**Product: six-axis arc welding robot arm**

**Who and why**
Job shops weld brackets, frames and seats in small cells. They want a floor-standing arm with its torch cable inside, because outside cables snag on fixtures and burn.

**Work it must do**
- Payload 4 kg at the tool flange, giving up to 10 N m about the wrist's roll and bend axes and 3 N m about the flange's axis
- Reach 1411 mm, base axis to wrist centre
- Travel: base ±150°, wrist bend ±120°, torch turn ±180°
- Speed: 180°/s on the three main axes, 360°/s on wrist roll and bend, 500°/s on torch turn
- Repeatability ±0.1 mm
- 350 A at 50% duty, 1.2 mm steel wire

**Limits**
- 190 kg at most with feeder, torch and reel stand, without wire
- Base within 450 × 600 mm, without the cabinet's plugs
- Spatter, fume and grinding dust all day
- A torch collision must stop robot and arc
- Torch cable changed in 30 minutes with no arm joint opened
- ISO 10218-1

**Must fit**
- Plinth: four M16 on a 320 mm square, two 12 mm pins on one diagonal, 130 mm from the centre each way
- Our cabinet: three-phase 200 V servo supply, 24 V brakes, 5 V encoders, 42 V wire feed
- Wire reels 280 mm across, 52 mm bore, 100 to 103 mm wide
- Torch cable 20 mm thick with a 16 mm power pin; M6 contact tips

**Business**
- 1,000 arms a year
- Made cost about €9,000 without cabinet
- We are a mid-sized robot builder with machining, grinding, gear cutting, sheet metal, welding, painting and assembly. Foundries, forges, moulders, platers and drive makers supply us.

# The design

**Reach, and what the shoulder has to hold**

I start with the reach, since it sets every torque behind it. I put the shoulder axis 160 mm ahead of the base axis and 430 mm up, make the lower arm 580 mm long, and set the forearm 165 mm above the elbow axis with 650 mm to the wrist centre. Stretched out, that is 160 + 580 + √(165² + 650²) = 1411 mm. A shoulder straight over the base axis would be a simpler casting, but the links would have to cover all 1411 mm instead of 1251, which puts 13% on the shoulder's load.

That load decides the drive. With the arm level and stretched, my mass estimates give about 420 N m at the shoulder, still to be confirmed by weighing. A 1000 W motor of 4.8 N m through 121 to 1 at 80% gives 464 N m. The extra 13% would ask for some 475 N m, so the 160 mm offset stays. The size 40 cycloidal reducer that suits the base is good for only 412 N m, so the shoulder gets a compact size 60, rated 600 N m. The base axis has no weight to hold and keeps the size 40. Both use the same motor, which saves a stock item. At 210°/s they turn at 35 × 121 = 4235 rpm, under their 5000.

With the forearm level, the elbow holds about 110 N m: 12 kg of forearm at 0.35 m, 4 kg of wrist at 0.78 m, and 36 N m from the payload. A 600 W motor and a size 20 reducer give 167 N m.

**Keeping the middle of the arm open**

The torch cable wants the roll axis itself, so no motor can sit there. I use a strain-wave unit with a 55 mm bore for the roll and drive it by a toothed belt from a 150 W motor in a box on the elbow's left. The belt gives 80 to 50 teeth, the reducer 50 to 1, together 80 to 1 and 26 N m. Inside an acetal sleeve of 50 mm bore lies a laminate guide tube, 33 mm outside and 30 mm inside. It parts the 20 mm torch cable from the leads to the wrist motors.

For the forearm I weigh a closed tube against a beam open on one side. The tube is stiffer in twist, but a new cable has to be fished through it, and the cable can't move sideways when the wrist bends. I take the open beam, on the left of the cable. The wrist hangs on one side too. A fork would need a second bearing and arm, and would shut the cable in. The price is an overhang of 55 mm at the bend reducer, only 8 kg × 9.81 × 0.055 = 4.3 N m.

The bend motor lies 347 mm behind the wrist axis and drives through a belt, so its weight stays off the tip. The reducer gives 22 N m; payload and the wrist's own weight ask about 10 + 5.

The torch axis needs a 40 mm bore as well. A second large hollow unit would put 3 kg right at the wrist, against about 1 kg for gears, a gearhead and a bearing. So a 50 W motor stands beside the cable with a small 50 to 1 gearhead and a 62 to 86 spur pair, and the flange turns on a thin crossed roller bearing. The gearhead's 3.5 N m × 86 / 62, less 3% in the gears, gives 4.7 N m. The same gearhead at 30 to 1 carries only 2.2 N m; with a 58 to 90 pair that would make 3.3, too little for 3 N m of payload and 0.6 N m of seal drag. The price is speed: at 510°/s the motor already turns at 85 × 50 × 86 / 62 = 5895 rpm, just under its 6000. Hardened and ground gears would be the durable choice. At this price I finish hob them in steel sold at about 30 HRC, with no later heat treatment to distort them. Their play is 0.04 mm at 43 mm radius, or 0.036 mm at the contact tip, which sits 39 mm off the axis.

**What the links are made of**

The base doesn't move, so it is grey iron: stiff, cheap and still inside the mass limit. The moving links are A356 aluminium, heat treated to T6. In iron, the same walls would weigh 2.7 times as much and the shoulder drive would fail. Milling from solid loses on cost: the lower arm alone, with its stop rib, would start as 775 × 230 × 162 mm, 78 kg of plate. Dies for pressure casting are hard to repay at 1,000 a year. Sand casting takes cores for the hollows and asks for 1.5° of draft, 3 mm of stock on milled faces, and chills or risers where bosses meet thin walls. Flat covers are laser cut, gaskets are die cut, and round pieces are turned.

The joint with the highest torque is the lower arm on its reducer. At a peak of 1355 N m, six M14 screws on a 100 mm circle must each hold 4.5 kN by friction. At 0.15 that takes 30 kN of clamping; an M14 of class 12.9 gives about 90 kN. Washers 28 mm across spread it on the aluminium, but still at 211 MPa, and sand-cast A356-T6 yields near 165. The tightening must be set lower, yet above the 30 kN.

**Leads, wire and current**

The main harness lies in a U of 780 mm round the base reducer, then loops round shoulder and elbow in a spatter sleeve. The torch motor's leads pass through the hollow bend reducer and wind on a 48 mm drum, so they bend more than they twist. Plug pairs in the elbow box and under the forearm's side cover let elbow, forearm and wrist come off without cutting a lead.

The feeder rides behind the elbow, which keeps the torch cable to about 1.1 m. From the reel on the turret to the feeder, the wire follows radii of 130 mm or more: 0.6 / 130 × 206,000 = 950 MPa, just under where hard-drawn wire takes a set. That is as drawn; the conduit's bends in other poses have yet to be laid out.

350 A at half duty heats like 247 A. Over 64 mm² of copper that is 3.9 A/mm². A 12 mm laminate disc behind the torch, and the feeder's insulated foot, keep this current out of the bearings. A sprung shock sensor carries the torch and opens the stop circuit.

**Building and servicing it**

Turret, hub and base reducer are joined on the bench and lowered into the base; the motor follows from above. Then come shoulder drive, lower arm and the finished elbow. Eight M5 × 110 screws draw forearm and spindle onto the roll reducer. The bend drive, wrist and torch follow, then covers and reel. To change the torch cable, one unplugs it at the feeder and the shock sensor, lifts the feeder off its four screws to make room, frees the clamp screw at the torch and draws the cable back through the guide tube.

**Check against the brief**

- Payload and wrist moments: met by rating on the elbow, roll and bend axes. The roll's 26 N m bear the same 15 as the bend and leave 11, enough for the forearm's 12 kg at 93 mm off the axis; it lies nearer. The shoulder is to be tested, with 464 N m against an estimated 420. So is the torch axis: at about 0.05 N per mm of lip, its 72 and 45 mm seals take 0.4 + 0.2 N m, which with the payload's 3 makes 3.6 of its 4.7 N m. The other 1.1 N m must cover the cable's resistance to twist. The motor is good for 0.16 × 50 × 0.7 × 86 / 62 = 7.8 N m.
- Reach: met, 1411 mm.
- Travel: met, ±170°, ±135° and ±205° for ±150°, ±120° and ±180°.
- Speed: the motors reach 210, 420 and 510°/s for 180, 360 and 500. To be tested at the shoulder: lifting at full stretch at 180°/s takes 420 × 3.14 / 0.8 = 1650 W from a 1000 W motor, which it can give only for short moves. Its torque at 3630 rpm and its mean load have to be worked out; if they fall short, it needs a larger motor.
- Repeatability: to be tested.
- Mass: met, about 154 + 16 = 170 kg of the 190, the 16 for welding gear.
- Base: met, 539 × 396 mm over sockets and hatch, within 600 × 450.
- Welding current: sized for it; heating to be tested.
- Spatter and dust: not met yet, and to be tested. The covers of the base motor, elbow box, belt, forearm and wrist have gaskets, and so have the base's lid, hatch and connector plate: bare joints there would let grinding dust onto plugs, battery board and belt. The turret still needs a split grommet where the shoulder motor's leads come in from a housing that is open at the back, or dust will fall through into the base. Its seat in that curved cast wall has to be worked out, and the leads' way through it, with an opening that still passes their 21 mm plugs. The arm cover has no gasket, but its channel is open at both ends and holds only the sleeved harness and an earth lead. Base, roll and torch joints have seals of their own; the other three rely on their reducers.
- Collision stop: provided; to be tested.
- Cable change: no joint is opened; the 30 minutes are to be tested.
- ISO 10218-1: brakes on all axes and hard stops on the main three are in; assessment to be done. A crash bends the base's stop pin, so its hold at full speed must be worked out.
- Cabinet supply, reel, torch cable, power pin and tip: met, with 200, 24, 5 and 42 V, a 51.5 mm axle for widths of 100 to 103 mm, a 30 mm guide, a 16 mm socket and an M6 thread. The plinth's M16 fit, on 320 mm. Its pins, 130 mm out, meet two round 12 mm H7 holes; I have to ask whether one is a diamond pin. If not, one hole must become a slot.
- Cost: not costed; quotes must be set against the €9,000. Sand castings, a shared main motor and unhardened gears serve it.

The weak spots are my own doing and stay open. The torch cable has no swivel, so roll and torch turn can twist it 360° each way, and it bends tightly at the wrist. I treat it as a wear part. Worn through, it would send welding current into the forearm and burn its thin earth leads, so the controller counts its hours and stops for a new one at half the life that a twist and bend test has yet to show. The model below still lacks the turret's grommet, and I won't release the arm without that, the hour count in the controller and the cable's tested life. The three wrist axes have no hard stops and rely on the controller; an overrun could tear their leads, so it needs monitored limits, or the axes need stops. The shoulder has about 10% in hand at full stretch, so it is the first axis to measure.

design.py (build123d, millimetres) builds the pieces and their assembly, and ends with product, the parts list, where each made piece names the folder of its shop programs. Its other words: bodies: what moves as one, the first standing still; joins: how the copies of a body hold; joints: a tree, each at 0 in the pose drawn; couples: gears, screws, belts and cables; cables: drawn only; order: each copy with the way it comes from, and how far; show: about six seconds of the product at work; stands: false if it is held, hung or bolted down; mounted: what a wall, door or bench holds; yearly: how many are made in a year; spec: the ratings, loads, sizes and flows of such a product; drives: what moves each axis; tools: tool points with their payload; harnesses: wires and cables with their ends, holds and runs, cut to length. Part 1 of 5:

FILE: design.py
"""Six-axis through-arm arc welding robot: 4 kg payload, 1411 mm reach."""
import math
from bisect import bisect
from functools import cache
from itertools import accumulate
from typing import NamedTuple

from build123d import *


# ---------------------------------------------------------------- axes and pose
J2_X, J2_Z = 160, 430  # shoulder axis, from J1 and the floor
ARM = 580  # J2 to J3
RISE = 165  # J3 to J4
FORE = 650  # along J4 to the wrist centre
LEAN, DROOP, BEND = 16, 22, 68  # lower arm from upright, forearm below level, wrist from straight
REEL_YAW, REEL_X, REEL_Z = 15, -45, 555

# ---------------------------------------------------------------- castings in general
DRAFT = 1.5
SLOPE = math.tan(math.radians(DRAFT))
STOCK = 3  # left on faces that are machined
SHELL = 4  # wall of the cast covers
ZERO_PIN = 6  # a gauge pin lies in a slot of both links when their axis stands at zero
SLOT_PLAY, SLOT_RUN = 0.02, 1  # room of a clocking dowel across its slot, and each way along it
BUFFER_D, BUFFER_H, BUFFER_STUD = 32, 18, 14  # overtravel buffers of J2 and J3
PILOT_CORD, PILOT_LEAD = 1.5, 2.1  # an O-ring lies in the chamfer of a motor's pilot
SEAL_T, SEAL_SET = 0.5, 0.4  # flat gaskets of the covers, as cut and as squeezed
PORT_D, PORT_PITCH, PORT_PLUG_L = 8, 1, 8  # grease ports, for DIN 906 taper plugs and DIN 71412 nipples
PITCH = {3: 0.5, 4: 0.7, 5: 0.8, 6: 1, 8: 1.25, 10: 1.5, 12: 1.75, 14: 2}  # ISO 261
CLEAR = {3: 3.4, 4: 4.5, 5: 5.5, 6: 6.6, 8: 9, 10: 11, 12: 13.5, 14: 15.5, 16: 18}  # ISO 273

# ---------------------------------------------------------------- base
BASE_R, BASE_H, BASE_WALL, BASE_FLOOR = 190, 179, 8, 11
TUB_FLOOR, TUB_PAD_Z = (26, 20), 27  # the floor that carries the arm's moment, at the pedestal and at the wall
ANCHOR, FOOT_R, FOOT_H = 160, 30, 22  # four M16 on a 320 square
LOCATOR, LOCATOR_D, LOCATOR_DEPTH = 130, 12, 16  # H7 holes in the sole, for a round and a diamond pin of the mount
BOX_X, BOX_Y, BOX_H = -310, 88, 140  # connector box
J1_Z = 42  # output face of the J1 reducer
STOP_X, STOP_Z, STOP_D, STOP_H = -128, 56, 24, 60  # J1 stop, met at 171 degrees
STOP_PIN_D, STOP_DEPTH = 20, 40  # the pin holds the drive's peak torque; a crash bends it, and it is then renewed
HATCH_Y, HATCH_HALF, HATCH_Z = 196, 64, (4, 164)  # for the harness loop, the stop and the J1 grease
LOOP_R, LOOP_ANGLE = 152, 150  # harness loop round J1
BOARD_X, BOARD_Z, BOARD_W, BOARD_L, SPACER_H = -246, 26, 70, 120, 10
SOCKET_Y, SOCKET_Z = 32, 88
PLATE_T, TAPPED_PLATE_T = 3, 5
MOTOR_WEB = 23  # between a main motor and its reducer's grease

# ---------------------------------------------------------------- turret
TURRET_R, TURRET_Z, DECK_Z, DECK_R, TURRET_WALL = 193, 181, 300, 148, 9
HUB_R, HUB_FLANGE_R, HUB_FLANGE_T, HUB_PCD = 102, 122, 14, 226
DRUM_R, DRUM_Y, DRUM_WALL = 102, -165, 6
COLLAR_R = 112
J2_Y = 20  # output face of the J2 reducer
BAY_X, BAY_Y = 90, -104  # walls of the J1 motor's bay
OUTLET_X, OUTLET_Y, OUTLET_Z, OUTLET_LEAN, OUTLET_PCD = 80, 160, 265, 25, 54  # where the harness leaves
POST_Y, POST_W, POST_T, POST_Z = -185, 80, 5, 252  # reel post
RISER_R, RISER_Y, RISER_TOP = 184, (-98, 60), 291  # bulge at the rear, in which the harness rises
J2_STOPS, J2_BUFFER_Y, J2_ANVIL = (-90.5, 155.5), 88, 207  # angles at which the buffers are met, and of the face that the rear one meets

# ---------------------------------------------------------------- lower arm
ARM_PARTING, ARM_HALF = 72, 64
ARM_WEB_Y, ARM_COVER_Y, CHANNEL_HALF, ARM_WALL = 118, 168, 51, 7.5
ARM_COVER_Z = (140, 460)
LOOP_D = 16  # sheathed cables in a spatter sleeve, round J2 and J3
SHOULDER_R, SHOULDER_Y, SHOULDER_SEAT = 111, 108, 44
KNUCKLE_R, KNUCKLE_Y, KNUCKLE_SEAT = 84, 84, 58
J3_Y = 40  # output face of the J3 reducer
EYE_Y, EYE_SEAT = 54, 80  # seat of a DIN 580 M12 eyebolt (340 kg), by which the folded robot is lifted; it comes out before the arm moves
ARM_ROWS = [(20, 50, 96), (60, 40, 122), (100, 32, 162), (140, 37, 184), (185, 49, 185), (245, 60, 185), (320, 60, 185),
            (400, 44, 185), (460, 24, 184), (500, 14, 152), (540, 16, 106), (575, 46, 78)]  # z, right side, left side

# ---------------------------------------------------------------- elbow
ELBOW_R, BARREL_R, BARREL_L = 82, 80, 125
CASE_Y, CASE_Z, CASE_WALL = 166, (104, 260), 7  # cable box on the left
J4_MOTOR_RISE, J4_TEETH, J4_BELT = 42, (80, 50), 145
BELT_COVER_H = 42
BEVEL_OFF, BEVEL_R = 75, 7  # a bevel under the belt cover clears the lower arm while the J3 buffer gives
BEVEL_BACK, BEVEL_LEFT = 35, 15  # degrees by which it faces away from straight down
SLEEVE_D, SLEEVE_BORE = 53.5, 50
GUIDE_D, GUIDE_BORE, GUIDE_L = 33, 30, 212  # tube that parts the torch cable from the wrist's harness
SPINDLE_D, SPINDLE_BORE, SPINDLE_SPIGOT = 130, 64, 96
J3_STOPS, J3_BUFFER_Y = (-120.5, 85), 96  # angles at which the buffers are met
SHELF_X, SHELF_Y, SHELF_Z, SHELF_W, SHELF_T = -62, -25, 102, 56, 6  # feeder bracket
SHELF_FOOT, SHELF_L, TAIL_L, TAIL_DROP, SHELF_BEND = 57, 125, 115, 15, 8
FEEDER_X = -138

# ---------------------------------------------------------------- forearm
ROOT_X, MOUTH_R, FORE_WALL = 128, 45, 6
ROOT_WEB = (134, 146)  # flange inside the mouth, for the J4 screws
HOOD_X, HOOD_Y, HOOD_Z = (151, 342), (-76, 40), (1, 80)
SCOOP_X, SCOOP_Y = 195, -15
TIP_R, TIP_Y, SIDE_Y, SIDE_COVER_H = 49, 75, 116, 26
J5_MOTOR_Y, J5_MOTOR_Z, J5_TEETH, J5_BELT = 91, 51, (40, 40), 274
LOOP_TILT, TRAY_L, TRAY_TOP = 15.5, 235, 121.5  # the J6 leads roll in a U on a tray over the J5 belt
TRAY_SPACER = (10, 5.3, 4)
FORE_ROWS = [(122, -77, 77, -77, 77, 2), (160, -78, 78, -79, 79, 2.05), (205, -78, 81, (-74, -80), (74, 102), 2.3),
             (255, -78, 89, (-66, -56), (66, 124), 2.9), (305, -78, 100, (-62, -16), (62, 130), 3.4), (355, -69, 109, (-24, 22), (70, 124), 3.7),
             (405, -42, 113, (20, 42), (94, 116), 4), (455, -14, 110, (43, 47), (108, 112), 4.2), (505, -13, 99, 47, 112, 4.4),
             (555, -25, 83, 48, 112, 4.4), (605, -40, 66, 52, 112, 4.4), (645, -49, 52, 56, 112, 4.4)]  # x, bottom, top, right, left, fullness
SIDE_OUTLINE = [(FORE, 0, 44), (410, -130, 238), (276, 51, 35), (440, -348, -345)]

# ---------------------------------------------------------------- wrist and torch
WRIST_R, WRIST_Y, WRIST_BACK, WRIST_WEB, WRIST_SEAT = 47, 34, 62, 42, 47
LINER_D, LINER_L, LINER_BORE = 18, 72.5, 15  # tube through the J5 reducer
CAP_D, CAP_RIM, CAP_H, CAP_BORE, CAP_GATE, CAP_TIE = 48, 60, 17, 12.6, 10, 42  # its cap is the drum of the J5 loop: angles of the gate, and from there to the tie
GEAR_TOP, GEAR_SPLIT, GEAR_BOTTOM, GEAR_CASE_R = -150, -173, -193, 59
MODULE, J6_TEETH, GEAR_W, GEAR_Z, BACKLASH = 1, (86, 62), 8, -171, 0.02
POD_X = -MODULE * sum(J6_TEETH) / 2
POD_SPAN, POD_Y, POD_TOP = (-111, -47), -28, -3
J6_BEARING, J6_BEARING_Z = (60, 90, 13), -189
RETAINER_Z, RETAINER_PCD, RETAINER_GAP = -199, 106, 0.2
FLANGE_Z, FLANGE_D, FLANGE_BORE, FLANGE_PCD, FLANGE_NECK, GEAR_PCD = -204, 72, 40, 64, 45, 52
INSULATOR_D, INSULATOR_T, MOUNT_PCD, MOUNT_D, MOUNT_H = 100, 12, 88, 76, 66
SENSOR_D, SENSOR_H, SENSOR_PCD = 72, 73, 48
NECK_D, NECK_BORE, NECK_R, NECK_ANGLE, NECK_RUN = 16, 11, 80, 22, (45, 32)
NECK_SLEEVE_D = 19
WIRE_LINER_D, WIRE_LINER_BORE = 4.5, 1.8  # for 1.0 to 1.2 wire
REEL_D, REEL_W, REEL_BORE = 280, 103, 52  # 20 kg reel to JIS Z 3200
REEL_UNDER = 3  # a reel may be this much narrower, and the brake plate follows it along the axle's flat
GUARD_R, GUARD_H, GUARD_T = 146, 112, 2.1  # wall as drawn from 4 mm sheet

X, Y, Z = Vector(1, 0, 0), Vector(0, 1, 0), Vector(0, 0, 1)
UP = (Align.CENTER, Align.CENTER, Align.MIN)


class Servo(NamedTuple):
    """AC servomotor: the flange's face on z = 0, the shaft along +z."""
    square: float
    flange: float
    pilot: float
    pcd: float
    screw: int
    shaft: float
    shaft_l: float
    key: float
    frame_l: float
    cap: float
    cap_l: float
    nub_l: float
    sockets: tuple  # terminal box: its back, its mouth, width, height
    sideways: bool = False  # the plugs go into the box's side


class Reducer(NamedTuple):
    """Reducer with its own output bearing: the output face on z = 0, the input toward -z."""
    body: float
    length: float
    flange: float
    front: float
    back: float
    pcd: float
    screws: int
    screw: int
    output: float
    proud: float
    out_pcd: float
    out_screws: int
    out_screw: int
    bore: float
    reach: float  # to the motor's flange, or to the end of the hollow input shaft


LARGE = Servo(130, 12, 110, 145, 8, 22, 45, 6, 140, 118, 32, 18, (-136, -110, 50, 22))
MEDIUM = Servo(100, 10, 95, 115, 8, 19, 35, 6, 100, 104, 26, 14, (-98, -50, 26, 22), True)
SMALL = Servo(60, 7, 50, 70, 4, 14, 30, 5, 90, 58, 20, 0, (-9, -27, 30, 10))
MINI = Servo(40, 5, 30, 46, 3, 8, 25, 0, 79, 39, 18, 0, (-18, -34, 24, 9))
MINI_LONG = MINI._replace(frame_l=110, key=3)
RV_LARGE = Reducer(160, 60, 190, 17, 41, 175, 16, 8, 135, 7, 100, 6, 14, 36, 105)
RV_HEAVY = Reducer(155, 69.5, 183, 22, 46, 169, 16, 8, 140, 7, 100, 6, 14, 36, 105)  # compact series, for the weight on J2
RV_SMALL = Reducer(124, 56, 145, 18, 38, 135, 16, 6, 105, 7, 76, 6, 10, 32, 88)
WAVE_LARGE = Reducer(113, 56, 140, 46, 56, 127, 12, 5, 96, 5, 76, 8, 5, 55, 62)
WAVE_SMALL = Reducer(64, 42, 80, 13, 20, 72, 8, 3, 54, 4, 40, 6, 4, 19, 49)
GEARHEAD_L, GEARHEAD_SHAFT, GEARHEAD_KEY = 34, 10, 3
PLUG_SIZES = {"M17": (21, 52, 17), "M12": (15, 40, 12)}  # sealed round plugs with a screwed ring and a cable gland: across, long, thread
PLUG_GRIP = 8
BELT_PITCH, BELT_W, PULLEY_FACE, PULLEY_RIM, PULLEY_HUB = 3, 9, 10.3, 1.2, 7.5  # HTD 3M

# ---------------------------------------------------------------- the links' frames
ARM_AT = Pos(J2_X, 0, J2_Z) * Rot(0, LEAN, 0)
ELBOW_AT = ARM_AT * Pos(0, 0, ARM) * Rot(0, DROOP - LEAN, 0)
FORE_AT = ELBOW_AT * Pos(0, 0, RISE)
WRIST_AT = FORE_AT * Pos(FORE, 0, 0) * Rot(0, BEND - 90, 0)
POST_AT = Rot(0, 0, -REEL_YAW)


# ================================================================ shapes that many pieces use
def facing(at, out, across=None):
    """The plane through a point that looks along out."""
    return Plane(Vector(at), across or (Y if abs(Vector(out).X) > 0.9 else X), Vector(out))


def place(at, out=Z, across=None):
    return facing(at, out, across).location


def spot(frame, *point):
    return (frame * Pos(*point)).position


def way(frame, direction):
    return spot(frame, *direction) - frame.position


def polar(r, angle, z=0):
    return Vector(r * math.cos(math.radians(angle)), r * math.sin(math.radians(angle)), z)


def ring(at, out, pcd, count, start=0):
    return [facing(at, out).from_local_coords(polar(pcd / 2, start + 360 * k / count)) for k in range(count)]


def shifted(points, by):
    return [Vector(p) + by for p in points]


def corners(u0, u1, v0, v1, r):
    return [(u1 - r, v0 + r, r), (u1 - r, v1 - r, r), (u0 + r, v1 - r, r), (u0 + r, v0 + r, r)]


def outline(circles, out=Z, level=0, inset=0):
    """The face inside a band drawn anticlockwise round circles (u, v, r); a negative r is a hollow. u and v are the two axes beside out."""
    lay = lambda p: (level, p.X, p.Y) if out.X else (p.X, level, p.Y) if out.Y else (p.X, p.Y, level)
    wheels = [(Vector(u, v), r - inset) for u, v, r in circles]
    pairs = list(zip(wheels, wheels[1:] + wheels[:1]))
    normals = [math.degrees(math.atan2((b - a).Y, (b - a).X) - math.acos((r - s) / (b - a).length)) for (a, r), (b, s) in pairs]
    edges = []
    for k, ((a, r), (b, s)) in enumerate(pairs):
        come, go = normals[k - 1], normals[k]
        turn = (go - come) % 360 if r > 0 else -((come - go) % 360)
        edges.append(Edge.make_three_point_arc(*(lay(a + polar(r, t)) for t in (come, come + turn / 2, go))))
        edges.append(Edge.make_line(lay(a + polar(r, go)), lay(b + polar(s, go))))
    face = Face(Wire(edges))
    return face if face.normal_at().dot(out) > 0 else -face


def boss(circles, out, level, height, edge=0, inset=0, draft=DRAFT):
    """A drafted block on an outline, its far edge rounded."""
    with BuildPart(mode=Mode.PRIVATE) as block:
        extrude(outline(circles, out, level, inset), amount=height, taper=draft)
        if edge:
            fillet(block.faces().sort_by(Axis((0, 0, 0), out))[-1].edges(), edge)
    return block.part


def lug(at, toward, out, r, height):
    """A screw's boss inside a cover, joined to the wall that lies toward that way."""
    ends = [[v for v, along in zip(Vector(at) + Vector(toward).normalized() * run, out) if not along] for run in (0, 14)]
    return boss([(*end, r + SLOPE * height) for end in ends], -out, (Vector(at).dot(out) + height) * sum(out), height + 3)


def turned(profile, at=(0, 0, 0), out=Z):
    """A solid of revolution from corners (r, height) or (r, height, fillet)."""
    plane = facing(at, out)
    with BuildPart(mode=Mode.PRIVATE) as solid:
        with BuildSketch(Plane(plane.origin, plane.x_dir, -plane.y_dir)) as half:
            Polygon(*[p[:2] for p in profile], align=None)
            for r, height, radius in (p for p in profile if len(p) > 2):
                fillet(half.vertices().sort_by_distance((r, height, 0))[0], radius)
        revolve(axis=Axis(plane.origin, plane.z_dir))
    return solid.part


def ridged(solid, at, out, draft=DRAFT):
    """Cuts off what lies along out, with draft to both sides of a parting at y = 0."""
    for side in (Y, -Y):
        solid = solid.split(Plane(at, z_dir=out + side * math.tan(math.radians(draft))), Keep.BOTTOM)
    return solid


def tube(d, bore, z0, z1):
    return turned([(bore / 2, z0), (d / 2, z0), (d / 2, z1), (bore / 2, z1)])


def cut(*tools):
    if tools:
        add(list(tools), mode=Mode.SUBTRACT)


def section(row, along, slope):
    """A rounded section, in two halves that lean in from the widest line by the draft."""
    s, low, high, right0, right1, left0, left1, n, mid0, mid1 = row
    lay = lambda s, y, v: Vector(s, y, v) if along == X else Vector(v, y, s)
    edges = []
    for side0, side1 in ((left0, left1), (right0, right1)):
        fine = []
        for k in range(401):
            c, rise = math.cos(k * math.pi / 400), math.sin(k * math.pi / 400) ** (2 / n) if 0 < k < 400 else 0
            t = (1 + math.copysign(abs(c) ** (2 / n), c)) / 2
            mid = mid0 + (mid1 - mid0) * t
            out = (side0 + (side1 - side0) * t - mid) * rise
            fine.append(lay(s, mid + out, (low + high) / 2 + (t - 0.5) * (high - low - 2 * slope * abs(out))))
        run = [0, *accumulate((b - a).length for a, b in zip(fine, fine[1:]))]
        marks = [(bisect(run, run[-1] * k / 16) - 1, run[-1] * k / 16) for k in range(1, 16)]
        points = [fine[0], *(fine[i] + (fine[i + 1] - fine[i]) * ((d - run[i]) / (run[i + 1] - run[i])) for i, d in marks), fine[-1]]
        ends = [(b - a).normalized() * (run[-1] / 16) for a, b in (fine[:2], fine[-2:])]
        edges.append(Edge.make_spline(points, ends, parameters=list(range(17)), scale=False))
    return Wire(edges)


def even(rows, count):
    """Rows at even steps, on curves that pass through the given ones and never overshoot them."""
    steps = [math.hypot(b[0] - a[0], max(abs(v - u) for u, v in zip(a[1:3], b[1:3]))) for a, b in zip(rows, rows[1:])]
    rates = [[(v - u) / h for u, v in zip(a, b)] for a, b, h in zip(rows, rows[1:], steps)]
    slopes = [rates[0], *([2 * p * q / (p + q) if p * q > 0 else 0 for p, q in zip(a, b)] for a, b in zip(rates, rates[1:])), rates[-1]]
    marks = [0, *accumulate(steps)]
    for i in range(count):
        s = i * marks[-1] / (count - 1)
        k = min(bisect(marks, s), len(steps)) - 1
        t, h = (s - marks[k]) / steps[k], steps[k]
        yield [(1 + 2 * t) * (1 - t) ** 2 * a + t * (1 - t) ** 2 * h * p + t * t * (3 - 2 * t) * b + t * t * (t - 1) * h * q
               for a, b, p, q in zip(rows[k], rows[k + 1], slopes[k], slopes[k + 1])]


def stations(rows, count, parting=None, wall=0):
    """Even rows from rows (place, low, high, right, left, fullness), each ending in the y of its lowest and highest line; a side may be a pair, at low and at high."""
    full = []
    for s, low, high, right, left, n in rows:
        right, left = (side if isinstance(side, tuple) else (side, side) for side in (right, left))
        mids = [(a + b) / 2 if parting is None else parting for a, b in zip(right, left)]
        full.append((s, low + wall, high - wall, *(y + wall for y in right), *(y - wall for y in left), n, *mids))
    return list(even(full, count))


def body(rows, along, parting=None, wall=0, count=20):
    """A smooth solid through rows, with draft to both sides of its lowest and highest lines."""
    return Solid.make_loft([section(row, along, SLOPE) for row in stations(rows, count, parting, wall)])


# ================================================================ machined features
class Bore(NamedTuple):
    """A round seat, recess or spot face: at is the middle of its floor, and it opens along out."""
    name: str
    at: tuple
    out: Vector
    d: float
    depth: float
    lead: float = 0  # lead-in chamfer of a seat that fits

    def cutters(self):
        r = self.d / 2
        mouth = [(r, self.depth - self.lead), (r + self.lead, self.depth)] if self.lead else [(r, self.depth)]
        return [turned([(0, 0), (r, 0), *mouth, (0, self.depth)], self.at, self.out)]


class Flat(NamedTuple):
    """A milled face or pocket: all that stands above level inside the outline."""
    name: str
    circles: list
    out: Vector
    level: float
    depth: float = 3 * STOCK
    fits: bool = False  # a slot whose flanks are finished to size

    def cutters(self):
        return [Solid.extrude(outline(self.circles, self.out, self.level), self.out * self.depth)]


class Holes(NamedTuple):
    """Drilled holes from their mouths; thread is the tapped depth of a metric thread d."""
    name: str
    spots: list
    out: Vector
    d: float
    depth: float
    thread: float = 0
    reamed: bool = False
    pointed: bool = False  # ends in the drill's cone
    fine: float = 0  # pitch, if not the coarse one

    @property
    def pitch(self):
        return self.fine or PITCH[self.d]

    @property
    def drill(self):
        return round(self.d - self.pitch + 0.01, 1) if self.thread else self.d

    def cutters(self):
        r, core = self.d / 2, self.drill / 2
        foot = [(r, -self.thread), (core, -self.thread), (core, -self.depth)] if 0 < self.thread < self.depth else [(r, -self.depth)]
        hole = turned([(0, 1), (r, 1), *foot, (0, -self.depth - 0.6 * r * self.pointed)])
        return [Plane(Vector(p), z_dir=self.out).location * hole for p in self.spots]


def tapped(name, spots, out, d, thread):
    return Holes(name, spots, out, d, thread + math.ceil(3 * PITCH[d]), thread)


def ports(name, spots, out, depth, thread=None):
    return Holes(name, spots, out, PORT_D, depth, thread or depth, fine=PORT_PITCH)


def zero_slot(at, out, toward, r, depth=8):
    """A slot for the gauge pin in the rim of a joint's face, whose middle is at."""
    ends = [[v for v, along in zip(Vector(at) + toward * run, out) if not along] for run in (r, r + 10)]
    return Flat("zero slot", [(*end, ZERO_PIN / 2) for end in ends], out, (Vector(at).dot(out) - depth) * sum(out), depth + 1)


def dowel_slot(at, out, pivot, d, depth, run=SLOT_RUN, name="dowel slot"):
    """A dowel's slot, which points at the pilot or first dowel that centres the piece."""
    half = (Vector(at) - Vector(pivot)).normalized() * run
    ends = [[v for v, along in zip(Vector(at) + half * side, out) if not along] for side in (-1, 1)]
    return Flat(name, [(*end, (d + SLOT_PLAY) / 2) for end in ends], out, (Vector(at).dot(out) - depth) * sum(out), depth, fits=True)


def grommet_slot(at, through, width, depth):
    """A slot across a wall, down from a joint face that looks along y."""
    u, v = (16, width / 2) if through.X else (width / 2, 16)
    return Flat("grommet slot", corners(at.X - u, at.X + u, at.Z - v, at.Z + v, 5.5), Y, at.Y - depth, depth)


ZERO_R = {1: 189, 2: 108, 3: 81, 4: 79, 5: 46.5, 6: 49}  # where the gauge pin lies on each axis


def machine(features):
    for feature in features:
        if not isinstance(feature, Holes):
            cut(*feature.cutters())
    cut(*[tool for feature in features if isinstance(feature, Holes) for tool in feature.cutters()])


def machined(blank, features):
    with BuildPart() as piece:
        add(blank)
        machine(features)
    return piece.part


class Clip(NamedTuple):
    """A cushioned clip: its screw stands at foot, and the bundle lies beside it."""
    d: float
    foot: Vector
    out: Vector
    beside: Vector

    @property
    def at(self):
        return place(self.foot, self.out, self.beside)


CLIP_T, CLIP_W, CLIP_REACH = 2, 12, 8


class Buffer(NamedTuple):
    """A urethane buffer whose stud is screwed into a link at foot."""
    foot: Vector
    out: Vector

    @property
    def at(self):
        return Plane(self.foot, z_dir=self.out).location

    @property
    def hole(self):
        return tapped("buffer stud", [self.foot], self.out, 8, BUFFER_STUD + 2)


def on_rib(frame, x, y, z):
    """A buffer that looks along the frame's -x from a drafted rib."""
    return Buffer(spot(frame, x, y, z), (way(frame, -X) + Y * SLOPE).normalized())


def rib(points, at_y, y0, y1):
    """A rib along y round points, 4 beyond them at at_y."""
    return boss([(p.X, p.Z, 4) for p in points], Y if y1 > y0 else -Y, y0, abs(y1 - y0), 2, (y0 - at_y) * SLOPE)


def belt_centres(teeth, belt):
    free, step = (belt - sum(teeth) / 2) * BELT_PITCH, (teeth[0] - teeth[1]) * BELT_PITCH / math.pi
    return (free + math.sqrt(free ** 2 - 2 * step ** 2)) / 4


# ================================================================ base
ANCHORS = [(sx * ANCHOR, sy * ANCHOR, FOOT_H) for sx in (1, -1) for sy in (1, -1)]
J1_OUTPUT = ring((0, 0, 16), Z, RV_LARGE.out_pcd, RV_LARGE.out_screws)
LID_SPOTS = [(x, s * (BOX_Y - 10), BOX_H) for x in (BOX_X + 14, -210) for s in (1, -1)]
PANEL_SPOTS = [(BOX_X + SEAL_SET, s * (BOX_Y - 13), SOCKET_Z + z) for z in (-40, 24) for s in (1, -1)]
BOARD_HOLES = [(sx * (BOARD_W / 2 - 5), sy * (BOARD_L / 2 - 5)) for sx in (1, -1) for sy in (1, -1)]
PAD_Z = BOARD_Z - SPACER_H
SPACER_SPOTS = [(BOARD_X + x, y, PAD_Z) for x, y in BOARD_HOLES]
EARTH_SPOTS = [polar(140, angle, TUB_PAD_Z) for angle in (215, 235)]
BASE_CLIP = Clip(18, polar(LOOP_R - 17, LOOP_ANGLE, TUB_PAD_Z), Z, polar(1, LOOP_ANGLE))
FLOOR_PADS = [*SPACER_SPOTS, *EARTH_SPOTS, BASE_CLIP.foot]
J1_DOWEL = polar(RV_LARGE.out_pcd / 2, -30, J1_Z)
J1_NIPPLE, J1_GREASE_Y = Vector(0, 79.5, 35), 12  # grease goes in under the reducer, and the old leaves by the hub's outlet
HATCH_SPOTS = [(s * (HATCH_HALF - 7), HATCH_Y, z) for s in (1, -1) for z in (HATCH_Z[0] + 14, HATCH_Z[1] - 14)]
DRAINS = ring((0, 0, -STOCK), Z, 332, 4, 25)
DRAIN_HOLES = [Holes("drain recesses", DRAINS, -Z, 16, 8, pointed=True), Holes("drains", DRAINS, -Z, CLEAR[6], TUB_FLOOR[0])]  # they also hold the casting on the mill
RIM_HOLES, RIM_HOLE_Z = range(-90, -15, 15), BASE_H - 14  # tapped for the user's zone cams
BASE_CUTS = [
    Flat("sole", corners(-350, 230, -230, 230, 12), -Z, 0),
    *[Bore("counterbore", p, -Z, 24, p.Z) for p in J1_OUTPUT],
    Bore("rim", (0, 0, BASE_H), Z, 2 * BASE_R + 40, 9),
    Flat("lid seat", corners(BOX_X - 30, -194, -BOX_Y - 30, BOX_Y + 30, 11), Z, BOX_H),
    Bore("pedestal", (0, 0, J1_Z + 4), Z, 180, 9),
    Bore("J1 reducer seat", (0, 0, J1_Z), Z, RV_LARGE.output, 4, 0.8),
    Bore("stop seat", (STOP_X, 0, STOP_Z), Z, 62, 9),
    Bore("stop socket", (STOP_X, 0, STOP_Z - STOP_DEPTH), Z, STOP_PIN_D, STOP_DEPTH, 1),
    zero_slot((0, 0, BASE_H), Z, Y, ZERO_R[1]),
    *[Bore("anchor spot face", p, Z, 36, 9) for p in ANCHORS],
    *[Bore("board pad" if p in SPACER_SPOTS else "floor pad", p, Z, 20, 6) for p in FLOOR_PADS],
    Holes("J1 output screws", shifted(J1_OUTPUT, Z * (J1_Z - 16)), Z, CLEAR[14], J1_Z - 15),
    dowel_slot(J1_DOWEL, Z, (0, 0, J1_Z), 10, 13),
    Holes("anchor holes", shifted(ANCHORS, -Z * FOOT_H), -Z, CLEAR[16], FOOT_H + 1),
    Holes("locating pins", [(s * LOCATOR, s * LOCATOR, 0) for s in (1, -1)], -Z, LOCATOR_D, LOCATOR_DEPTH, reamed=True),
    Holes("grease way", [(0, J1_GREASE_Y, J1_Z)], Z, 10, 13),
    tapped("lid screws", LID_SPOTS, Z, 4, 10),
    tapped("board spacers", SPACER_SPOTS, Z, 3, 8),
    tapped("clip and earth screws", [BASE_CLIP.foot, *EARTH_SPOTS], Z, 5, 10),
    Flat("connector face", corners(-BOX_Y - 30, BOX_Y + 30, -30, BOX_H + 30, 11), -X, BOX_X + SEAL_SET),
    Flat("connector window", corners(-62, 62, SOCKET_Z - 45, SOCKET_Z + 45, 11), -X, BOX_X + 16, 16),
    tapped("connector plate screws", PANEL_SPOTS, -X, 5, 10),
    Flat("hatch seat", corners(-HATCH_HALF - 30, HATCH_HALF + 30, -30, BASE_H + 20, 11), Y, HATCH_Y),
    Flat("hatch", corners(16 - HATCH_HALF, HATCH_HALF - 16, HATCH_Z[0] + 19, HATCH_Z[1] - 12, 11), Y, HATCH_Y - 24, 24),
    tapped("hatch screws", HATCH_SPOTS, Y, 4, 10),
    ports("grease inlet", [J1_NIPPLE], Y, J1_NIPPLE.Y - J1_GREASE_Y, 10),
    *[Holes("rim hole", [polar(BASE_R + 0.4, a, RIM_HOLE_Z)], polar(1, a), 4, 6, 3.5) for a in RIM_HOLES],
]


def base_skin():
    with BuildPart() as skin:
        top = BASE_H + STOCK
        add(turned([(0, -STOCK), (BASE_R + top * SLOPE, -STOCK), (BASE_R, top), (0, top)]))
        add(boss(corners(BOX_X - 6, -120, -BOX_Y - 3, BOX_Y + 3, 12), Z, -STOCK, BOX_H + 2 * STOCK))
        add(boss(corners(-HATCH_HALF - 8, HATCH_HALF + 8, 150, HATCH_Y + 6, 8), Z, -STOCK, HATCH_Z[1] + 2 * STOCK))
        for x, y, _ in ANCHORS:
            add(boss([(x, y, FOOT_R), (0.7 * x, 0.7 * y, 55)], Z, -STOCK, FOOT_H + 2 * STOCK - 1, 4))
    return skin.part


def base_room():
    with BuildPart() as room:
        top, r = BASE_H + 30, BASE_R - BASE_WALL
        add(turned([(0, J1_Z + 4 + STOCK), (74, J1_Z + 4 + STOCK, 3), (80, TUB_FLOOR[0], 4), (r + 4, TUB_FLOOR[1], 8), (r - 1, top), (0, top)]))
        add(boss(corners(BOX_X + 8, -202, -BOX_Y + 6, BOX_Y - 6, 10), Z, BASE_FLOOR, BOX_H + 15))
        add(boss(corners(-220, -150, -62, 62, 10), Z, TUB_PAD_Z - 3, 95, 8))  # way from the box into the tub
        for x, y, _ in LID_SPOTS:
            cut(turned([(0, 0), (12, 0), (9, top), (0, top)], (x, y, 0)))
        cut(turned([(0, 0), (31, 0), (26, STOP_Z + STOCK), (0, STOP_Z + STOCK)], (STOP_X, 0, 0)))
        for x, y, z in FLOOR_PADS:
            cut(turned([(0, 0), (9, 0), (8, z + 2), (0, z + 2)], (x, y, 0)))
    return room.part


def make_base():
    with BuildPart() as base:
        add(base_skin())
        cut(base_room())
        machine(BASE_CUTS + DRAIN_HOLES[:1])
        machine(DRAIN_HOLES[1:])
    return base.part


# ================================================================ J1 hub, which carries the motor and the turret
J1_SEAT, J1_MOTOR_Z = J1_Z + RV_LARGE.back, J1_Z + RV_LARGE.reach
J1_CASE = ring((0, 0, J1_SEAT), Z, RV_LARGE.pcd, RV_LARGE.screws)
J1_MOTOR = ring((0, 0, J1_MOTOR_Z), Z, LARGE.pcd, 4, 45)
HUB_SPOTS = ring((0, 0, TURRET_Z), Z, HUB_PCD, 12, 15)
HUB_DOWELS = ring((0, 0, TURRET_Z), Z, HUB_PCD, 2, 90)
THROUGH_WEB = MOTOR_WEB + 3
J1_PLUGS = ring((0, 0, J1_MOTOR_Z), Z, 141, 2, 90)
J1_OUTLET = ports("grease outlet", [polar(HUB_R - 2, 101, 114)], polar(1, 101), 28, 14)
HUB_CUTS = [
    Bore("reducer face", (0, 0, J1_SEAT), -Z, 280, 9),
    Bore("reducer seat", (0, 0, J1_SEAT + 21), -Z, RV_LARGE.body, 21, 1),
    *[Bore("screw seat", p - Z * HUB_FLANGE_T, -Z, 17, 6) for p in HUB_SPOTS],
    tapped("reducer screws", J1_CASE, -Z, 8, 19),
    Bore("turret face", (0, 0, TURRET_Z), Z, 280, 9),
    Bore("motor face", (0, 0, J1_MOTOR_Z), Z, 172, 9),
    Bore("motor pilot", (0, 0, J1_MOTOR_Z - THROUGH_WEB), Z, LARGE.pilot, THROUGH_WEB, PILOT_LEAD),
    tapped("motor screws", J1_MOTOR, Z, 8, 15),
    ports("vents", J1_PLUGS, Z, THROUGH_WEB),
    J1_OUTLET,
    Holes("turret dowels", HUB_DOWELS, Z, 10, HUB_FLANGE_T + 4, reamed=True),
    Holes("turret screws", HUB_SPOTS, Z, CLEAR[8], HUB_FLANGE_T + 1),
]


def hub_skin():
    low, top, under = J1_SEAT - STOCK, TURRET_Z + STOCK, TURRET_Z - HUB_FLANGE_T - 1.5
    with BuildPart() as skin:
        add(turned([(77.5, low), (HUB_R - 3, low), (HUB_R - 0.5, under, 3), (HUB_FLANGE_R, under, 2), (HUB_FLANGE_R + 0.6, top),
                    (0, top), (0, J1_MOTOR_Z - MOTOR_WEB), (76, J1_MOTOR_Z - MOTOR_WEB, 3)]))
        for lug_outline in (corners(90, 138, -10.5, 10.5, 5), [(92, -18, 5), (112, 0, 10), (92, 18, 5)]):  # stop lug and its root
            add(boss(lug_outline, -Z, top, top - J1_SEAT - 3, 2))
    return skin.part


def hub_room():
    top = TURRET_Z + STOCK
    return turned([(0, J1_MOTOR_Z - MOTOR_WEB), (51, J1_MOTOR_Z - MOTOR_WEB), (52, J1_MOTOR_Z + STOCK), (89.5, J1_MOTOR_Z + STOCK, 3), (91, top), (89, top + 30), (0, top + 30)])


def make_j1_hub():
    with BuildPart() as hub:
        add(hub_skin())
        cut(hub_room())
        machine(HUB_CUTS)
    return hub.part


# ================================================================ turret
def on_j2(y):
    return Vector(J2_X, y, J2_Z)


J2_SEAT, J2_MOTOR_Y = J2_Y - RV_HEAVY.back, J2_Y - RV_HEAVY.reach
NECK_ROWS = [(196, -70, 186, -135, 120, 2.1), (240, -70, 196, -146, 62, 2.8), (290, -52, 213, -152, 18, 3.6),
             (340, -6, 233, -154, 10, 4.6), (385, 36, 248, -155, 10, 5.5), (432, 66, 256, -155, 10, 6)]  # z, rear, front, right, left, fullness
NECK_ROOM = [(202, -40, 174, -122, 100, 2.1), (240, -40, 185, -135, 48, 2.8), (275, -30, 196, -139, 16, 3.3), (314, 0, 210, -141, 4, 4),
             (345, 20, 224, -143, 0, 4.6)]
J2_CASE = ring(on_j2(J2_SEAT), Y, RV_HEAVY.pcd, RV_HEAVY.screws)
J2_MOTOR = ring(on_j2(J2_MOTOR_Y), Y, LARGE.pcd, 4, 45)
J2_PLUGS = ring(on_j2(J2_MOTOR_Y), Y, 141, 2, 8)
TURRET_CLIP = Clip(18, polar(LOOP_R - 17, LOOP_ANGLE, TURRET_Z), -Z, polar(1, LOOP_ANGLE))
RISER_HOLE, RISER_END = (polar(146, angle, TURRET_Z) for angle in (192, 202))  # the harness passes this slot at a slant, clear of its edges
DECK_SPOTS = [(20, -93, DECK_Z), (-92, -93, DECK_Z), *(polar(DECK_R - 11, a, DECK_Z) for a in (80, 128, 176))]
OUTLET_SPOTS = ring((OUTLET_X, OUTLET_Y, OUTLET_Z), Y, OUTLET_PCD, 4, OUTLET_LEAN)[:3]
POST_OUT = way(POST_AT, -Y)
POST_HOLES = [(-20, POST_Z + 12), (-20, POST_Z + 34), (16, POST_Z + 12), (16, POST_Z + 34)]
POST_SPOTS = [spot(POST_AT, REEL_X + x, POST_Y, z) for x, z in POST_HOLES]
DRUM_CLIP = Clip(10, spot(Pos(on_j2(-112)) * Rot(0, -80, 0), 0, 0, DRUM_R - DRUM_WALL - 0.2), way(Rot(0, -80, 0), -Z), -Y)
J2_OUTLET = ports("grease outlet", [on_j2(-56) + X * (DRUM_R + 2.7)], X, 32, 14)
J2_FORWARD, J2_ANVIL_AT = (Pos(on_j2(0)) * Rot(0, angle, 0) for angle in (J2_STOPS[1], J2_ANVIL))
TURRET_BUFFER = on_rib(J2_FORWARD, ARM_HALF + BUFFER_H, J2_BUFFER_Y, 119)  # meets the lower arm's front
TURRET_CUTS = [
    Bore("underside", (0, 0, TURRET_Z), -Z, 2 * TURRET_R + 12, 14),
    zero_slot((0, 0, TURRET_Z), -Z, Y, ZERO_R[1]),
    Holes("hub dowel", HUB_DOWELS[:1], -Z, 10, 13, reamed=True),
    dowel_slot(HUB_DOWELS[1], -Z, HUB_DOWELS[0], 10, 13),
    Flat("harness slot", [(p.X, p.Y, 23) for p in (RISER_HOLE, RISER_END)], -Z, TURRET_Z + 29, 29),
    tapped("hub screws", HUB_SPOTS, -Z, 8, 19),
    Holes("clip screw", [TURRET_CLIP.foot], -Z, 5, 16, 16),
    Bore("collar face", on_j2(J2_Y - 7), Y, 2 * COLLAR_R + 3, 12),
    zero_slot(on_j2(J2_Y - 7), Y, -X, ZERO_R[2]),
    Bore("reducer face", on_j2(J2_SEAT), Y, RV_HEAVY.flange + 4, RV_HEAVY.back - 7),
    Bore("reducer seat", on_j2(J2_SEAT - 25), Y, RV_HEAVY.body, 25, 1),
    tapped("reducer screws", J2_CASE, Y, 8, 19),
    Flat("outlet pad", corners(OUTLET_X - 42, OUTLET_X + 42, OUTLET_Z - 34, OUTLET_Z + 42, 11), Y, OUTLET_Y),
    Bore("outlet", (OUTLET_X, 92, OUTLET_Z), Y, 38, OUTLET_Y - 92),
    tapped("outlet screws", OUTLET_SPOTS, Y, 5, 12),
    Bore("motor face", on_j2(J2_MOTOR_Y), -Y, 172, 9),
    Bore("motor pilot", on_j2(J2_MOTOR_Y + THROUGH_WEB), -Y, LARGE.pilot, THROUGH_WEB, PILOT_LEAD),
    tapped("motor screws", J2_MOTOR, -Y, 8, 15),
    ports("grease ports", J2_PLUGS, -Y, THROUGH_WEB),
    Bore("reel post pad", spot(POST_AT, REEL_X, POST_Y, POST_Z + 24), POST_OUT, 104, 9),
    tapped("reel post screws", POST_SPOTS, POST_OUT, 8, 18),
    tapped("motor cover screws", DECK_SPOTS, Z, 5, 11),
    Holes("clip screw", [DRUM_CLIP.foot - DRUM_CLIP.out * 7.5], -DRUM_CLIP.out, 5, 9, 9),
    Holes("user holes", [polar(166, a, RISER_TOP - 1) for a in (196, 205)], Z, 6, 11, 11),
    J2_OUTLET,
    TURRET_BUFFER.hole,
]


def deck(inset, level):
    """The outline of the flat behind the drum."""
    with BuildSketch(Plane.XY.offset(level), mode=Mode.PRIVATE) as flat:
        Circle(DECK_R - inset)
        with Locations((BAY_X - inset, BAY_Y + inset)):
            Rectangle(400, 400, align=(Align.MAX, Align.MIN), mode=Mode.INTERSECT)
        fillet([v for v in flat.vertices() if abs(v.Y) > 1], 14)
    return flat.sketch


def turret_bay():
    """The step behind the drum in which the J1 motor's cover lies."""
    return boss(corners(-220, BAY_X, BAY_Y, 220, 16), Z, DECK_Z, 160, draft=0)


def turret_drum():
    return turned([(0, DRUM_Y), (DRUM_R, DRUM_Y, 2), (DRUM_R + 3.5, -22, 8), (COLLAR_R - 0.4, -14, 4), (COLLAR_R, 0),
                   (COLLAR_R - 0.5, J2_Y - 7 + STOCK), (0, J2_Y - 7 + STOCK)], on_j2(0), Y)


def riser(wall):
    with BuildPart() as bulge:
        for side, width in zip((-Y, Y), RISER_Y):
            add(boss(corners(-220, -90, 203, RISER_TOP - wall, 14), side, 0, abs(width) - wall, 10 - wall / 2))
        add(turned([(0, 190), (RISER_R + 3 - wall, 190), (RISER_R - wall, RISER_TOP + 3 - wall, 16 - wall), (0, RISER_TOP + 3 - wall)]), mode=Mode.INTERSECT)
    return bulge.part


@cache
def turret_skin():
    with BuildPart() as skin:
        add(body(NECK_ROWS, Z, parting=0))
        skirt = turned([(0, TURRET_Z - 8), (TURRET_R, TURRET_Z - 8), (TURRET_R, 212, 16), (158, 236, 40), (DECK_R, DECK_Z, 2), (0, DECK_Z)])
        add(ridged(skirt, (0, 0, TURRET_Z - 5.8), -Z, 1.2))
        cut(turret_bay())
        add(turret_drum())
        add(riser(0))
        anvil = [*(spot(J2_FORWARD, ARM_HALF + BUFFER_H + 4, 0, z) for z in (135, 103)), *(spot(J2_ANVIL_AT, -4, 0, r) for r in (121, 156)), Vector(100, 0, 268)]
        add(rib(anvil, J2_BUFFER_Y, 6, J2_BUFFER_Y + 19))  # both J2 stops bear on it
        for side in (Y, -Y):  # lug behind the collar
            add(boss([(J2_X - 32, J2_Z + 128, 10), (J2_X - 66, J2_Z + 128, 10), (J2_X - 84, J2_Z + 50, 10), (J2_X + 6, J2_Z + 92, 10)], side, 0, 12, 4))
        add(boss(corners(OUTLET_X - 33, OUTLET_X + 33, OUTLET_Z - 33, OUTLET_Z + 33, 12), Y, 80, OUTLET_Y - 80 + STOCK))
        pad = boss(corners(-128, -56, POST_Z - 3, DECK_Z - 1, 8), -Y, -60, 130)
        add(pad.split(Plane(POST_OUT * (STOCK - POST_Y), z_dir=POST_OUT), Keep.BOTTOM))
    return skin.part


@cache
def turret_room():
    floor, w = TURRET_Z + 13, TURRET_WALL
    with BuildPart() as room:
        add(body(NECK_ROOM, Z, parting=0, count=10))
        cut(boss(corners(-220, BAY_X + w, BAY_Y - w, 220, 20), Z, DECK_Z - 16, 80, draft=0))
        cut(turned([(0, DRUM_Y), (DRUM_R + 1, DRUM_Y), (DRUM_R + 1, 30), (0, 30)], on_j2(0), Y))
        add(turned([(0, 80), (16.5, 80), (14, OUTLET_Y + 28), (0, OUTLET_Y + 28)], (OUTLET_X, 0, OUTLET_Z), Y))
        add(turned([(0, TURRET_Z - 40), (97, TURRET_Z - 40), (97, floor + 14, 4), (123, floor + 14, 4), (126, floor, 4), (TURRET_R - w, floor, 5),
                    (TURRET_R - w, 207, 6), (158 - w, 231, 40), (DECK_R - w + 2, DECK_Z - 16, 6), (0, DECK_Z - 16)]))
        extrude(deck(20, DECK_Z - 30), amount=31)
        add(riser(w))
    return room.part


def drum_room():
    r = DRUM_R - DRUM_WALL
    with BuildPart() as room:
        add(turned([(0, DRUM_Y - 30), (r - 1, DRUM_Y - 30), (r, DRUM_Y), (r, J2_MOTOR_Y - STOCK, 5), (20, J2_MOTOR_Y - STOCK), (20, J2_MOTOR_Y + MOTOR_WEB),
                    (75.5, J2_MOTOR_Y + MOTOR_WEB), (75.5, J2_SEAT + STOCK), (90.5, J2_SEAT + STOCK, 3), (90.5, J2_Y - 4), (89.5, J2_Y + 26), (0, J2_Y + 26)], on_j2(0), Y))
        add(boss(corners(J2_X - 34, J2_X + 14, -130, -96, 14), Z, DECK_Z, 48, draft=0))  # way for the J2 motor's leads
    return room.part


def make_turret():
    with BuildPart() as turret:
        add(turret_skin())
        cut(turret_room())
        cut(drum_room())
        machine(TURRET_CUTS)
    return turret.part


J1_COVER_CUTS = [
    Flat("joint face", corners(-180, 120, -135, 180, 11), -Z, 0),
    Holes("screw holes", shifted(DECK_SPOTS, -Z * DECK_Z), -Z, CLEAR[5], 6),
]


def j1_cover_skin():
    hump = corners(-100, 73, -76, 76, 30)
    with BuildPart() as cover:
        extrude(deck(3, -2), amount=7, taper=4)
        add(boss(hump, Z, 0, 26, 10, draft=6))
        add(turned([(0, 20), (46, 20), (32, 43, 10), (0, 43)]))
        cut(boss(hump, Z, -2, 28 - SHELL, 6, SHELL, 6), turned([(0, 18), (42, 18), (29.5, 43 - SHELL, 6), (0, 43 - SHELL)]))
    return cover.part


def make_j1_cover():
    return machined(j1_cover_skin(), J1_COVER_CUTS)


# ================================================================ lower arm
J2_OUTPUT = ring((0, SHOULDER_SEAT, 0), Y, RV_HEAVY.out_pcd, RV_HEAVY.out_screws)
J3_OUTPUT = ring((0, KNUCKLE_SEAT, ARM), Y, RV_SMALL.out_pcd, RV_SMALL.out_screws)
J2_DOWEL = ring((0, J2_Y, 0), Y, RV_HEAVY.out_pcd, 1, 30)[0]
J3_DOWEL = ring((0, J3_Y, ARM), Y, RV_SMALL.out_pcd, 1, 30)[0]
ARM_CLIPS = [Clip(LOOP_D, Vector(-LOOP_D / 2 - CLIP_REACH, ARM_WEB_Y + 4, z), Y, X) for z in (ARM_COVER_Z[0] + 20, ARM_COVER_Z[1] - 20)]
ARM_COVER_SPOTS = [(s * 52, ARM_COVER_Y, z) for s in (1, -1) for z in (ARM_COVER_Z[0] + 15, sum(ARM_COVER_Z) / 2, ARM_COVER_Z[1] - 15)]
ARM_FRONT_PADS = [(ARM_HALF + 1, ARM_PARTING, z) for z in (243, 480)]  # tapped for the user's cable holders
ARM_SIDE_PADS = [(-22, 46, 187), (-22, 35, 413)]
ARM_EARTH = Vector(28, ARM_WEB_Y + 4, 270)
ARM_ROOT_PAD = Vector(-7, 29, 132)
ARM_DOG_AT, J3_BACK = Rot(0, J2_ANVIL - J2_STOPS[0], 0), Pos(0, 0, ARM) * Rot(0, J3_STOPS[0], 0)
ARM_BUFFER = on_rib(ARM_DOG_AT, BUFFER_H, J2_BUFFER_Y, 128)  # meets the turret's rib
EYE_FACE = Flat("eyebolt seat", corners(-25, 25, ARM + EYE_SEAT, ARM + EYE_SEAT + 17.5, 8.5), -Y, EYE_Y + 16, EYE_Y + 16)

ARM_CUTS = [
    Bore("shoulder face", (0, J2_Y - 4, 0), -Y, 2 * SHOULDER_R + 4, 14),
    Bore("J2 output seat", (0, J2_Y, 0), -Y, RV_HEAVY.output, 4, 0.8),
    Bore("knuckle face", (0, 6, ARM), -Y, 2 * KNUCKLE_R + 4, 9),
    Bore("J3 reducer room", (0, J3_Y - 4, ARM), -Y, RV_SMALL.flange + 6, J3_Y - 10),
    Bore("J3 output seat", (0, J3_Y, ARM), -Y, RV_SMALL.output, 4, 0.8),
    zero_slot((0, J2_Y - 4, 0), -Y, -X, ZERO_R[2]),
    zero_slot((0, 6, ARM), -Y, -X, ZERO_R[3]),
    dowel_slot(J2_DOWEL, -Y, (0, J2_Y, 0), 10, 13),
    dowel_slot(J3_DOWEL, -Y, (0, J3_Y, ARM), 10, 13),
    *[tapped("user holes", [p], -Y, 8, 10) for p in ARM_SIDE_PADS],
    tapped("pad holes", [ARM_ROOT_PAD + Z * z for z in (-9, 9)], -Y, 5, 6),
    Flat("cover seat", corners(-90, 90, 80, 510, 11), Y, ARM_COVER_Y),
    Bore("J2 screw face", (0, SHOULDER_SEAT, 0), Y, 130, 9),
    Bore("J3 screw face", (0, KNUCKLE_SEAT, ARM), Y, 98, 9),
    *[Flat("clip pad", corners(-38, 30, c.foot.Z - 16, c.foot.Z + 16, 11), Y, c.foot.Y) for c in ARM_CLIPS],
    Bore("earth pad", ARM_EARTH, Y, 24, 6),
    Holes("J2 output screws", J2_OUTPUT, Y, CLEAR[14], SHOULDER_SEAT - J2_Y + 1),
    Holes("J3 output screws", J3_OUTPUT, Y, CLEAR[10], KNUCKLE_SEAT - J3_Y + 1),
    ports("J2 grease port", [(0, J2_Y, 0)], -Y, 25),
    ports("J3 grease port", [(0, J3_Y, ARM)], -Y, 19),
    tapped("clip and earth screws", [*(c.foot for c in ARM_CLIPS), ARM_EARTH], Y, 5, 9),
    tapped("cover screws", ARM_COVER_SPOTS, Y, 4, 10),
    tapped("user holes", ARM_FRONT_PADS, X, 8, 10),
    ARM_BUFFER.hole,
    EYE_FACE,
    tapped("eyebolt", [(0, EYE_Y, ARM + EYE_SEAT)], Z, 12, 22),
]


@cache
def arm_skin():
    def hub(r, y0, y1, z):
        return turned([(0, y0), (r - (ARM_PARTING - y0) * SLOPE, y0), (r, ARM_PARTING), (r - (y1 - ARM_PARTING) * SLOPE, y1, 8), (0, y1)], (0, 0, z), Y)

    with BuildPart() as skin:
        add(body([(z, -ARM_HALF, ARM_HALF, right, left, 8) for z, right, left in ARM_ROWS], Z, ARM_PARTING, count=30))
        split(bisect_by=facing((0, ARM_COVER_Y + STOCK, 0), -Y))
        add(hub(SHOULDER_R, J2_Y - 4 - STOCK, SHOULDER_Y, 0))
        add(hub(KNUCKLE_R, 6 - STOCK, KNUCKLE_Y, ARM))
        cut(boss(corners(-CHANNEL_HALF, CHANNEL_HALF, 20, 570, 12), -Y, ARM_COVER_Y + 10, ARM_COVER_Y + 10 - ARM_WEB_Y, 5))
        for clip in ARM_CLIPS:
            add(boss(corners(-33, 12, clip.foot.Z - 10, clip.foot.Z + 10, 6), Y, ARM_WEB_Y - 1, 7))
        for p in ARM_COVER_SPOTS:
            add(turned([(0, ARM_WEB_Y - ARM_COVER_Y - 1), (8, ARM_WEB_Y - ARM_COVER_Y - 1), (5.5, STOCK - 0.5), (0, STOCK - 0.5)], p, Y))
        for p in ARM_FRONT_PADS:
            add(turned([(0, -8), (16, -8), (10, -0.3), (0, 0)], p, X))
        for p in ARM_SIDE_PADS:
            add(turned([(0, -12), (13, -12), (10, 0, 1), (0, 0)], p, -Y))
        add(turned([(0, -5), (10, -5), (9, 2), (0, 2)], ARM_EARTH, Y))
        x, y, z = ARM_ROOT_PAD
        add(boss(corners(x - 10, x + 10, z - 18, z + 18, 4), -Y, y + 13, 13, 1.5))
        dog = [*(spot(ARM_DOG_AT, BUFFER_H + 4, 0, r) for r in (141, 100)), Vector(-54, 0, 88), Vector(-56, 0, 150)]
        wedge = [*(spot(J3_BACK, -BUFFER_H - 4, 0, r) for r in (76, 103)), Vector(-56, 0, 478)]  # the elbow's rear buffer meets it
        for points, y in ((dog, J2_BUFFER_Y), (wedge, J3_BUFFER_Y)):
            add(rib(points, y, ARM_PARTING, y + 17))
            add(rib(points, y, ARM_PARTING, ARM_PARTING - 4))
    return skin.part


def arm_pockets():
    """The hollows of both hubs, in which the J3 reducer and the screws' heads lie."""
    return [turned([(0, 0), (73, 0), (72, J3_Y - 4 - STOCK, 3), (0, J3_Y - 4 - STOCK)], (0, 0, ARM), Y),
            boss([(24, -1, 71), (-24, -1, 71), (0, -24, 71)], -Y, 150, 150 - SHOULDER_SEAT - STOCK, 3),
            turned([(0, KNUCKLE_SEAT + STOCK), (56, KNUCKLE_SEAT + STOCK, 5), (59, 150), (0, 150)], (0, 0, ARM), Y)]


def arm_room():
    with BuildPart() as room:
        half = ARM_HALF - ARM_WALL
        add(body([(z, -half, half, right + ARM_WALL, ARM_WEB_Y - 9, 7) for z, right, _ in [(84, 35, 0), *ARM_ROWS[3:9], (490, 24, 0)]], Z, 90))
        for pads, out in ((ARM_FRONT_PADS, X), (ARM_SIDE_PADS, -Y)):
            cut(*[turned([(0, -19), (9, -19, 3), (12, 0), (0, 0)], p, out) for p in pads])
        for z in (215, 385):  # the core's prints leave these windows
            add(turned([(0, 95), (29, 95), (27, ARM_WEB_Y + 35), (0, ARM_WEB_Y + 35)], (0, 0, z), Y))
    return room.part


def make_lower_arm():
    with BuildPart() as arm:
        add(arm_skin())
        cut(*arm_pockets())
        cut(arm_room())
        machine(ARM_CUTS)
    return arm.part


# ================================================================ elbow
def on_j4(x):
    return Vector(x, 0, RISE)


J3_SEAT, J3_MOTOR_Y = J3_Y - RV_SMALL.back, J3_Y - RV_SMALL.reach
J4_X = WAVE_LARGE.front
J4_CENTRES = belt_centres(J4_TEETH, J4_BELT)
J4_MOTOR = Vector(0, math.sqrt(J4_CENTRES ** 2 - J4_MOTOR_RISE ** 2), RISE + J4_MOTOR_RISE)
ELBOW_ROWS = [(10, -60, 76, -42, 3, 5), (50, -40, 82, -43, 3, 5), (80, 0, 92, -45, 3, 5), (100, 4, 112, -50, 20, 5), (135, 4, 120, -64, 50, 5)]
J3_CASE = ring((0, J3_SEAT, 0), Y, RV_SMALL.pcd, RV_SMALL.screws, 11.25)
J3_MOTOR = ring((0, J3_MOTOR_Y, 0), Y, MEDIUM.pcd, 4, 45)
J3_PLUGS = [(0, J3_MOTOR_Y, -55.5)]
J4_CASE = ring(on_j4(0), X, WAVE_LARGE.pcd, WAVE_LARGE.screws)
J4_SLOTS = [(sy * 22, sz * 39) for sy in (1, -1) for sz in (1, -1)]
J4_PLATE = [J4_MOTOR + (0, y, z) for y, z in J4_SLOTS]
BELT_OUTLINE = [(0, RISE, 78), (150, 162, 14), (150, 246, 14), (70, 246, 14)]
BELT_COVER_SPOTS = [(0, 156, 163), (0, 156, 246), (0, 58, 245), (0, 78, 134)]
BELT_COVER_WALLS = (Y - Z, Y + Z, Z, Y / 2 - Z)  # the way from each screw to the cover's wall
CASE_OUTLINE = corners(0, BARREL_L, *CASE_Z, 11)
CASE_SPOTS = [(x, CASE_Y, z) for x in (11, BARREL_L - 11) for z in (CASE_Z[0] + 11, CASE_Z[1] - 11)]
ELBOW_ENTRY, ELBOW_GROMMET = Vector(48, CASE_Y, CASE_Z[0] + CASE_WALL / 2), (42, 42)  # the J3 loop ends in a split grommet under the lid
ELBOW_EARTHS = [Vector(BARREL_L - 19, CASE_Y - 24, z) for z in (138, 160)]
SHELF_SPOTS = [(SHELF_X, SHELF_Y + y, 70) for y in (-11, 13)]
USER_PAD = Vector(28, -BARREL_R - 2, RISE + 14)
REAR_GROMMETS, REAR_HOLE = [Vector(0, 147, 130), Vector(0, 124, 121)], 21  # for the forearm's harness, and the leads of J3 and the feeder
FRONT_PLUG = Vector(BARREL_L, 116, 226)
J3_FORWARD = Rot(0, -J3_STOPS[1], 0)
ELBOW_BUFFERS = [on_rib(J3_FORWARD, ARM_HALF + BUFFER_H, J3_BUFFER_Y, -80), Buffer(Vector(0, J3_BUFFER_Y, 100), -X)]
BARREL_TOP = way(Rot(20, 0, 0), Z)
ELBOW_CUTS = [
    Bore("J3 reducer face", (0, J3_SEAT, 0), Y, 2 * KNUCKLE_R + 6, 30),
    Bore("J3 reducer seat", (0, J3_SEAT - 20, 0), Y, RV_SMALL.body, 20, 1),
    tapped("J3 reducer screws", J3_CASE, Y, 6, 13),
    zero_slot((0, J3_SEAT, 0), Y, -X, ZERO_R[3]),
    Flat("lid seat", corners(-30, BARREL_L + 30, CASE_Z[0] - 30, CASE_Z[1] + 30, 11), Y, CASE_Y),
    grommet_slot(ELBOW_ENTRY, Z, *ELBOW_GROMMET),
    *[Bore("earth pad", p, Y, 18, 6) for p in ELBOW_EARTHS],
    tapped("lid screws", CASE_SPOTS, Y, 4, 10),
    tapped("earth screws", ELBOW_EARTHS, Y, 5, 10),
    Bore("J3 motor face", (0, J3_MOTOR_Y, 0), -Y, 2 * ELBOW_R + 2, 9),
    Bore("J3 motor pilot", (0, J3_MOTOR_Y + 19, 0), -Y, MEDIUM.pilot, 19, PILOT_LEAD),
    tapped("J3 motor screws", J3_MOTOR, -Y, 8, 18),
    ports("grease port", J3_PLUGS, -Y, 30),
    Bore("user pad", USER_PAD, -Y, 90, 9),
    tapped("user holes", ring(USER_PAD, Y, 36, 4, 45), -Y, 6, 8),
    Holes("user dowel", [USER_PAD], -Y, 10, 10, reamed=True),
    Flat("rear face", corners(-110, CASE_Y + 30, 85, CASE_Z[1] + 30, 11), -X, 0),
    Bore("J4 reducer seat", on_j4(36), -X, WAVE_LARGE.body, 36, 0.8),
    Flat("J4 motor window", corners(J4_MOTOR.Y - 34, J4_MOTOR.Y + 43, J4_MOTOR.Z - 32, J4_MOTOR.Z + 32, 6), -X, 14, 14),
    *[Bore("harness hole", p + X * 22, -X, REAR_HOLE, 22) for p in REAR_GROMMETS],
    tapped("J4 reducer screws", J4_CASE, -X, 5, 12),
    Holes("motor plate screws", J4_PLATE, -X, 4, 13, 10),
    tapped("belt cover screws", BELT_COVER_SPOTS, -X, 4, 10),
    Flat("front face", corners(-110, CASE_Y + 30, 70, CASE_Z[1] + 30, 11), X, BARREL_L),
    Bore("J4 seal seat", on_j4(BARREL_L - 9), X, SPINDLE_D + 15, 9, 0.8),
    Bore("spare cable port", FRONT_PLUG - X * 14, X, 25, 14),
    zero_slot(on_j4(BARREL_L), X, -Y, ZERO_R[4]),
    tapped("user hole", [(BARREL_L, 146, CASE_Z[1] - 11)], X, 6, 8),
    tapped("user hole", [on_j4(97) + BARREL_TOP * BARREL_R], BARREL_TOP, 6, 5),
    *[buffer.hole for buffer in ELBOW_BUFFERS],
]
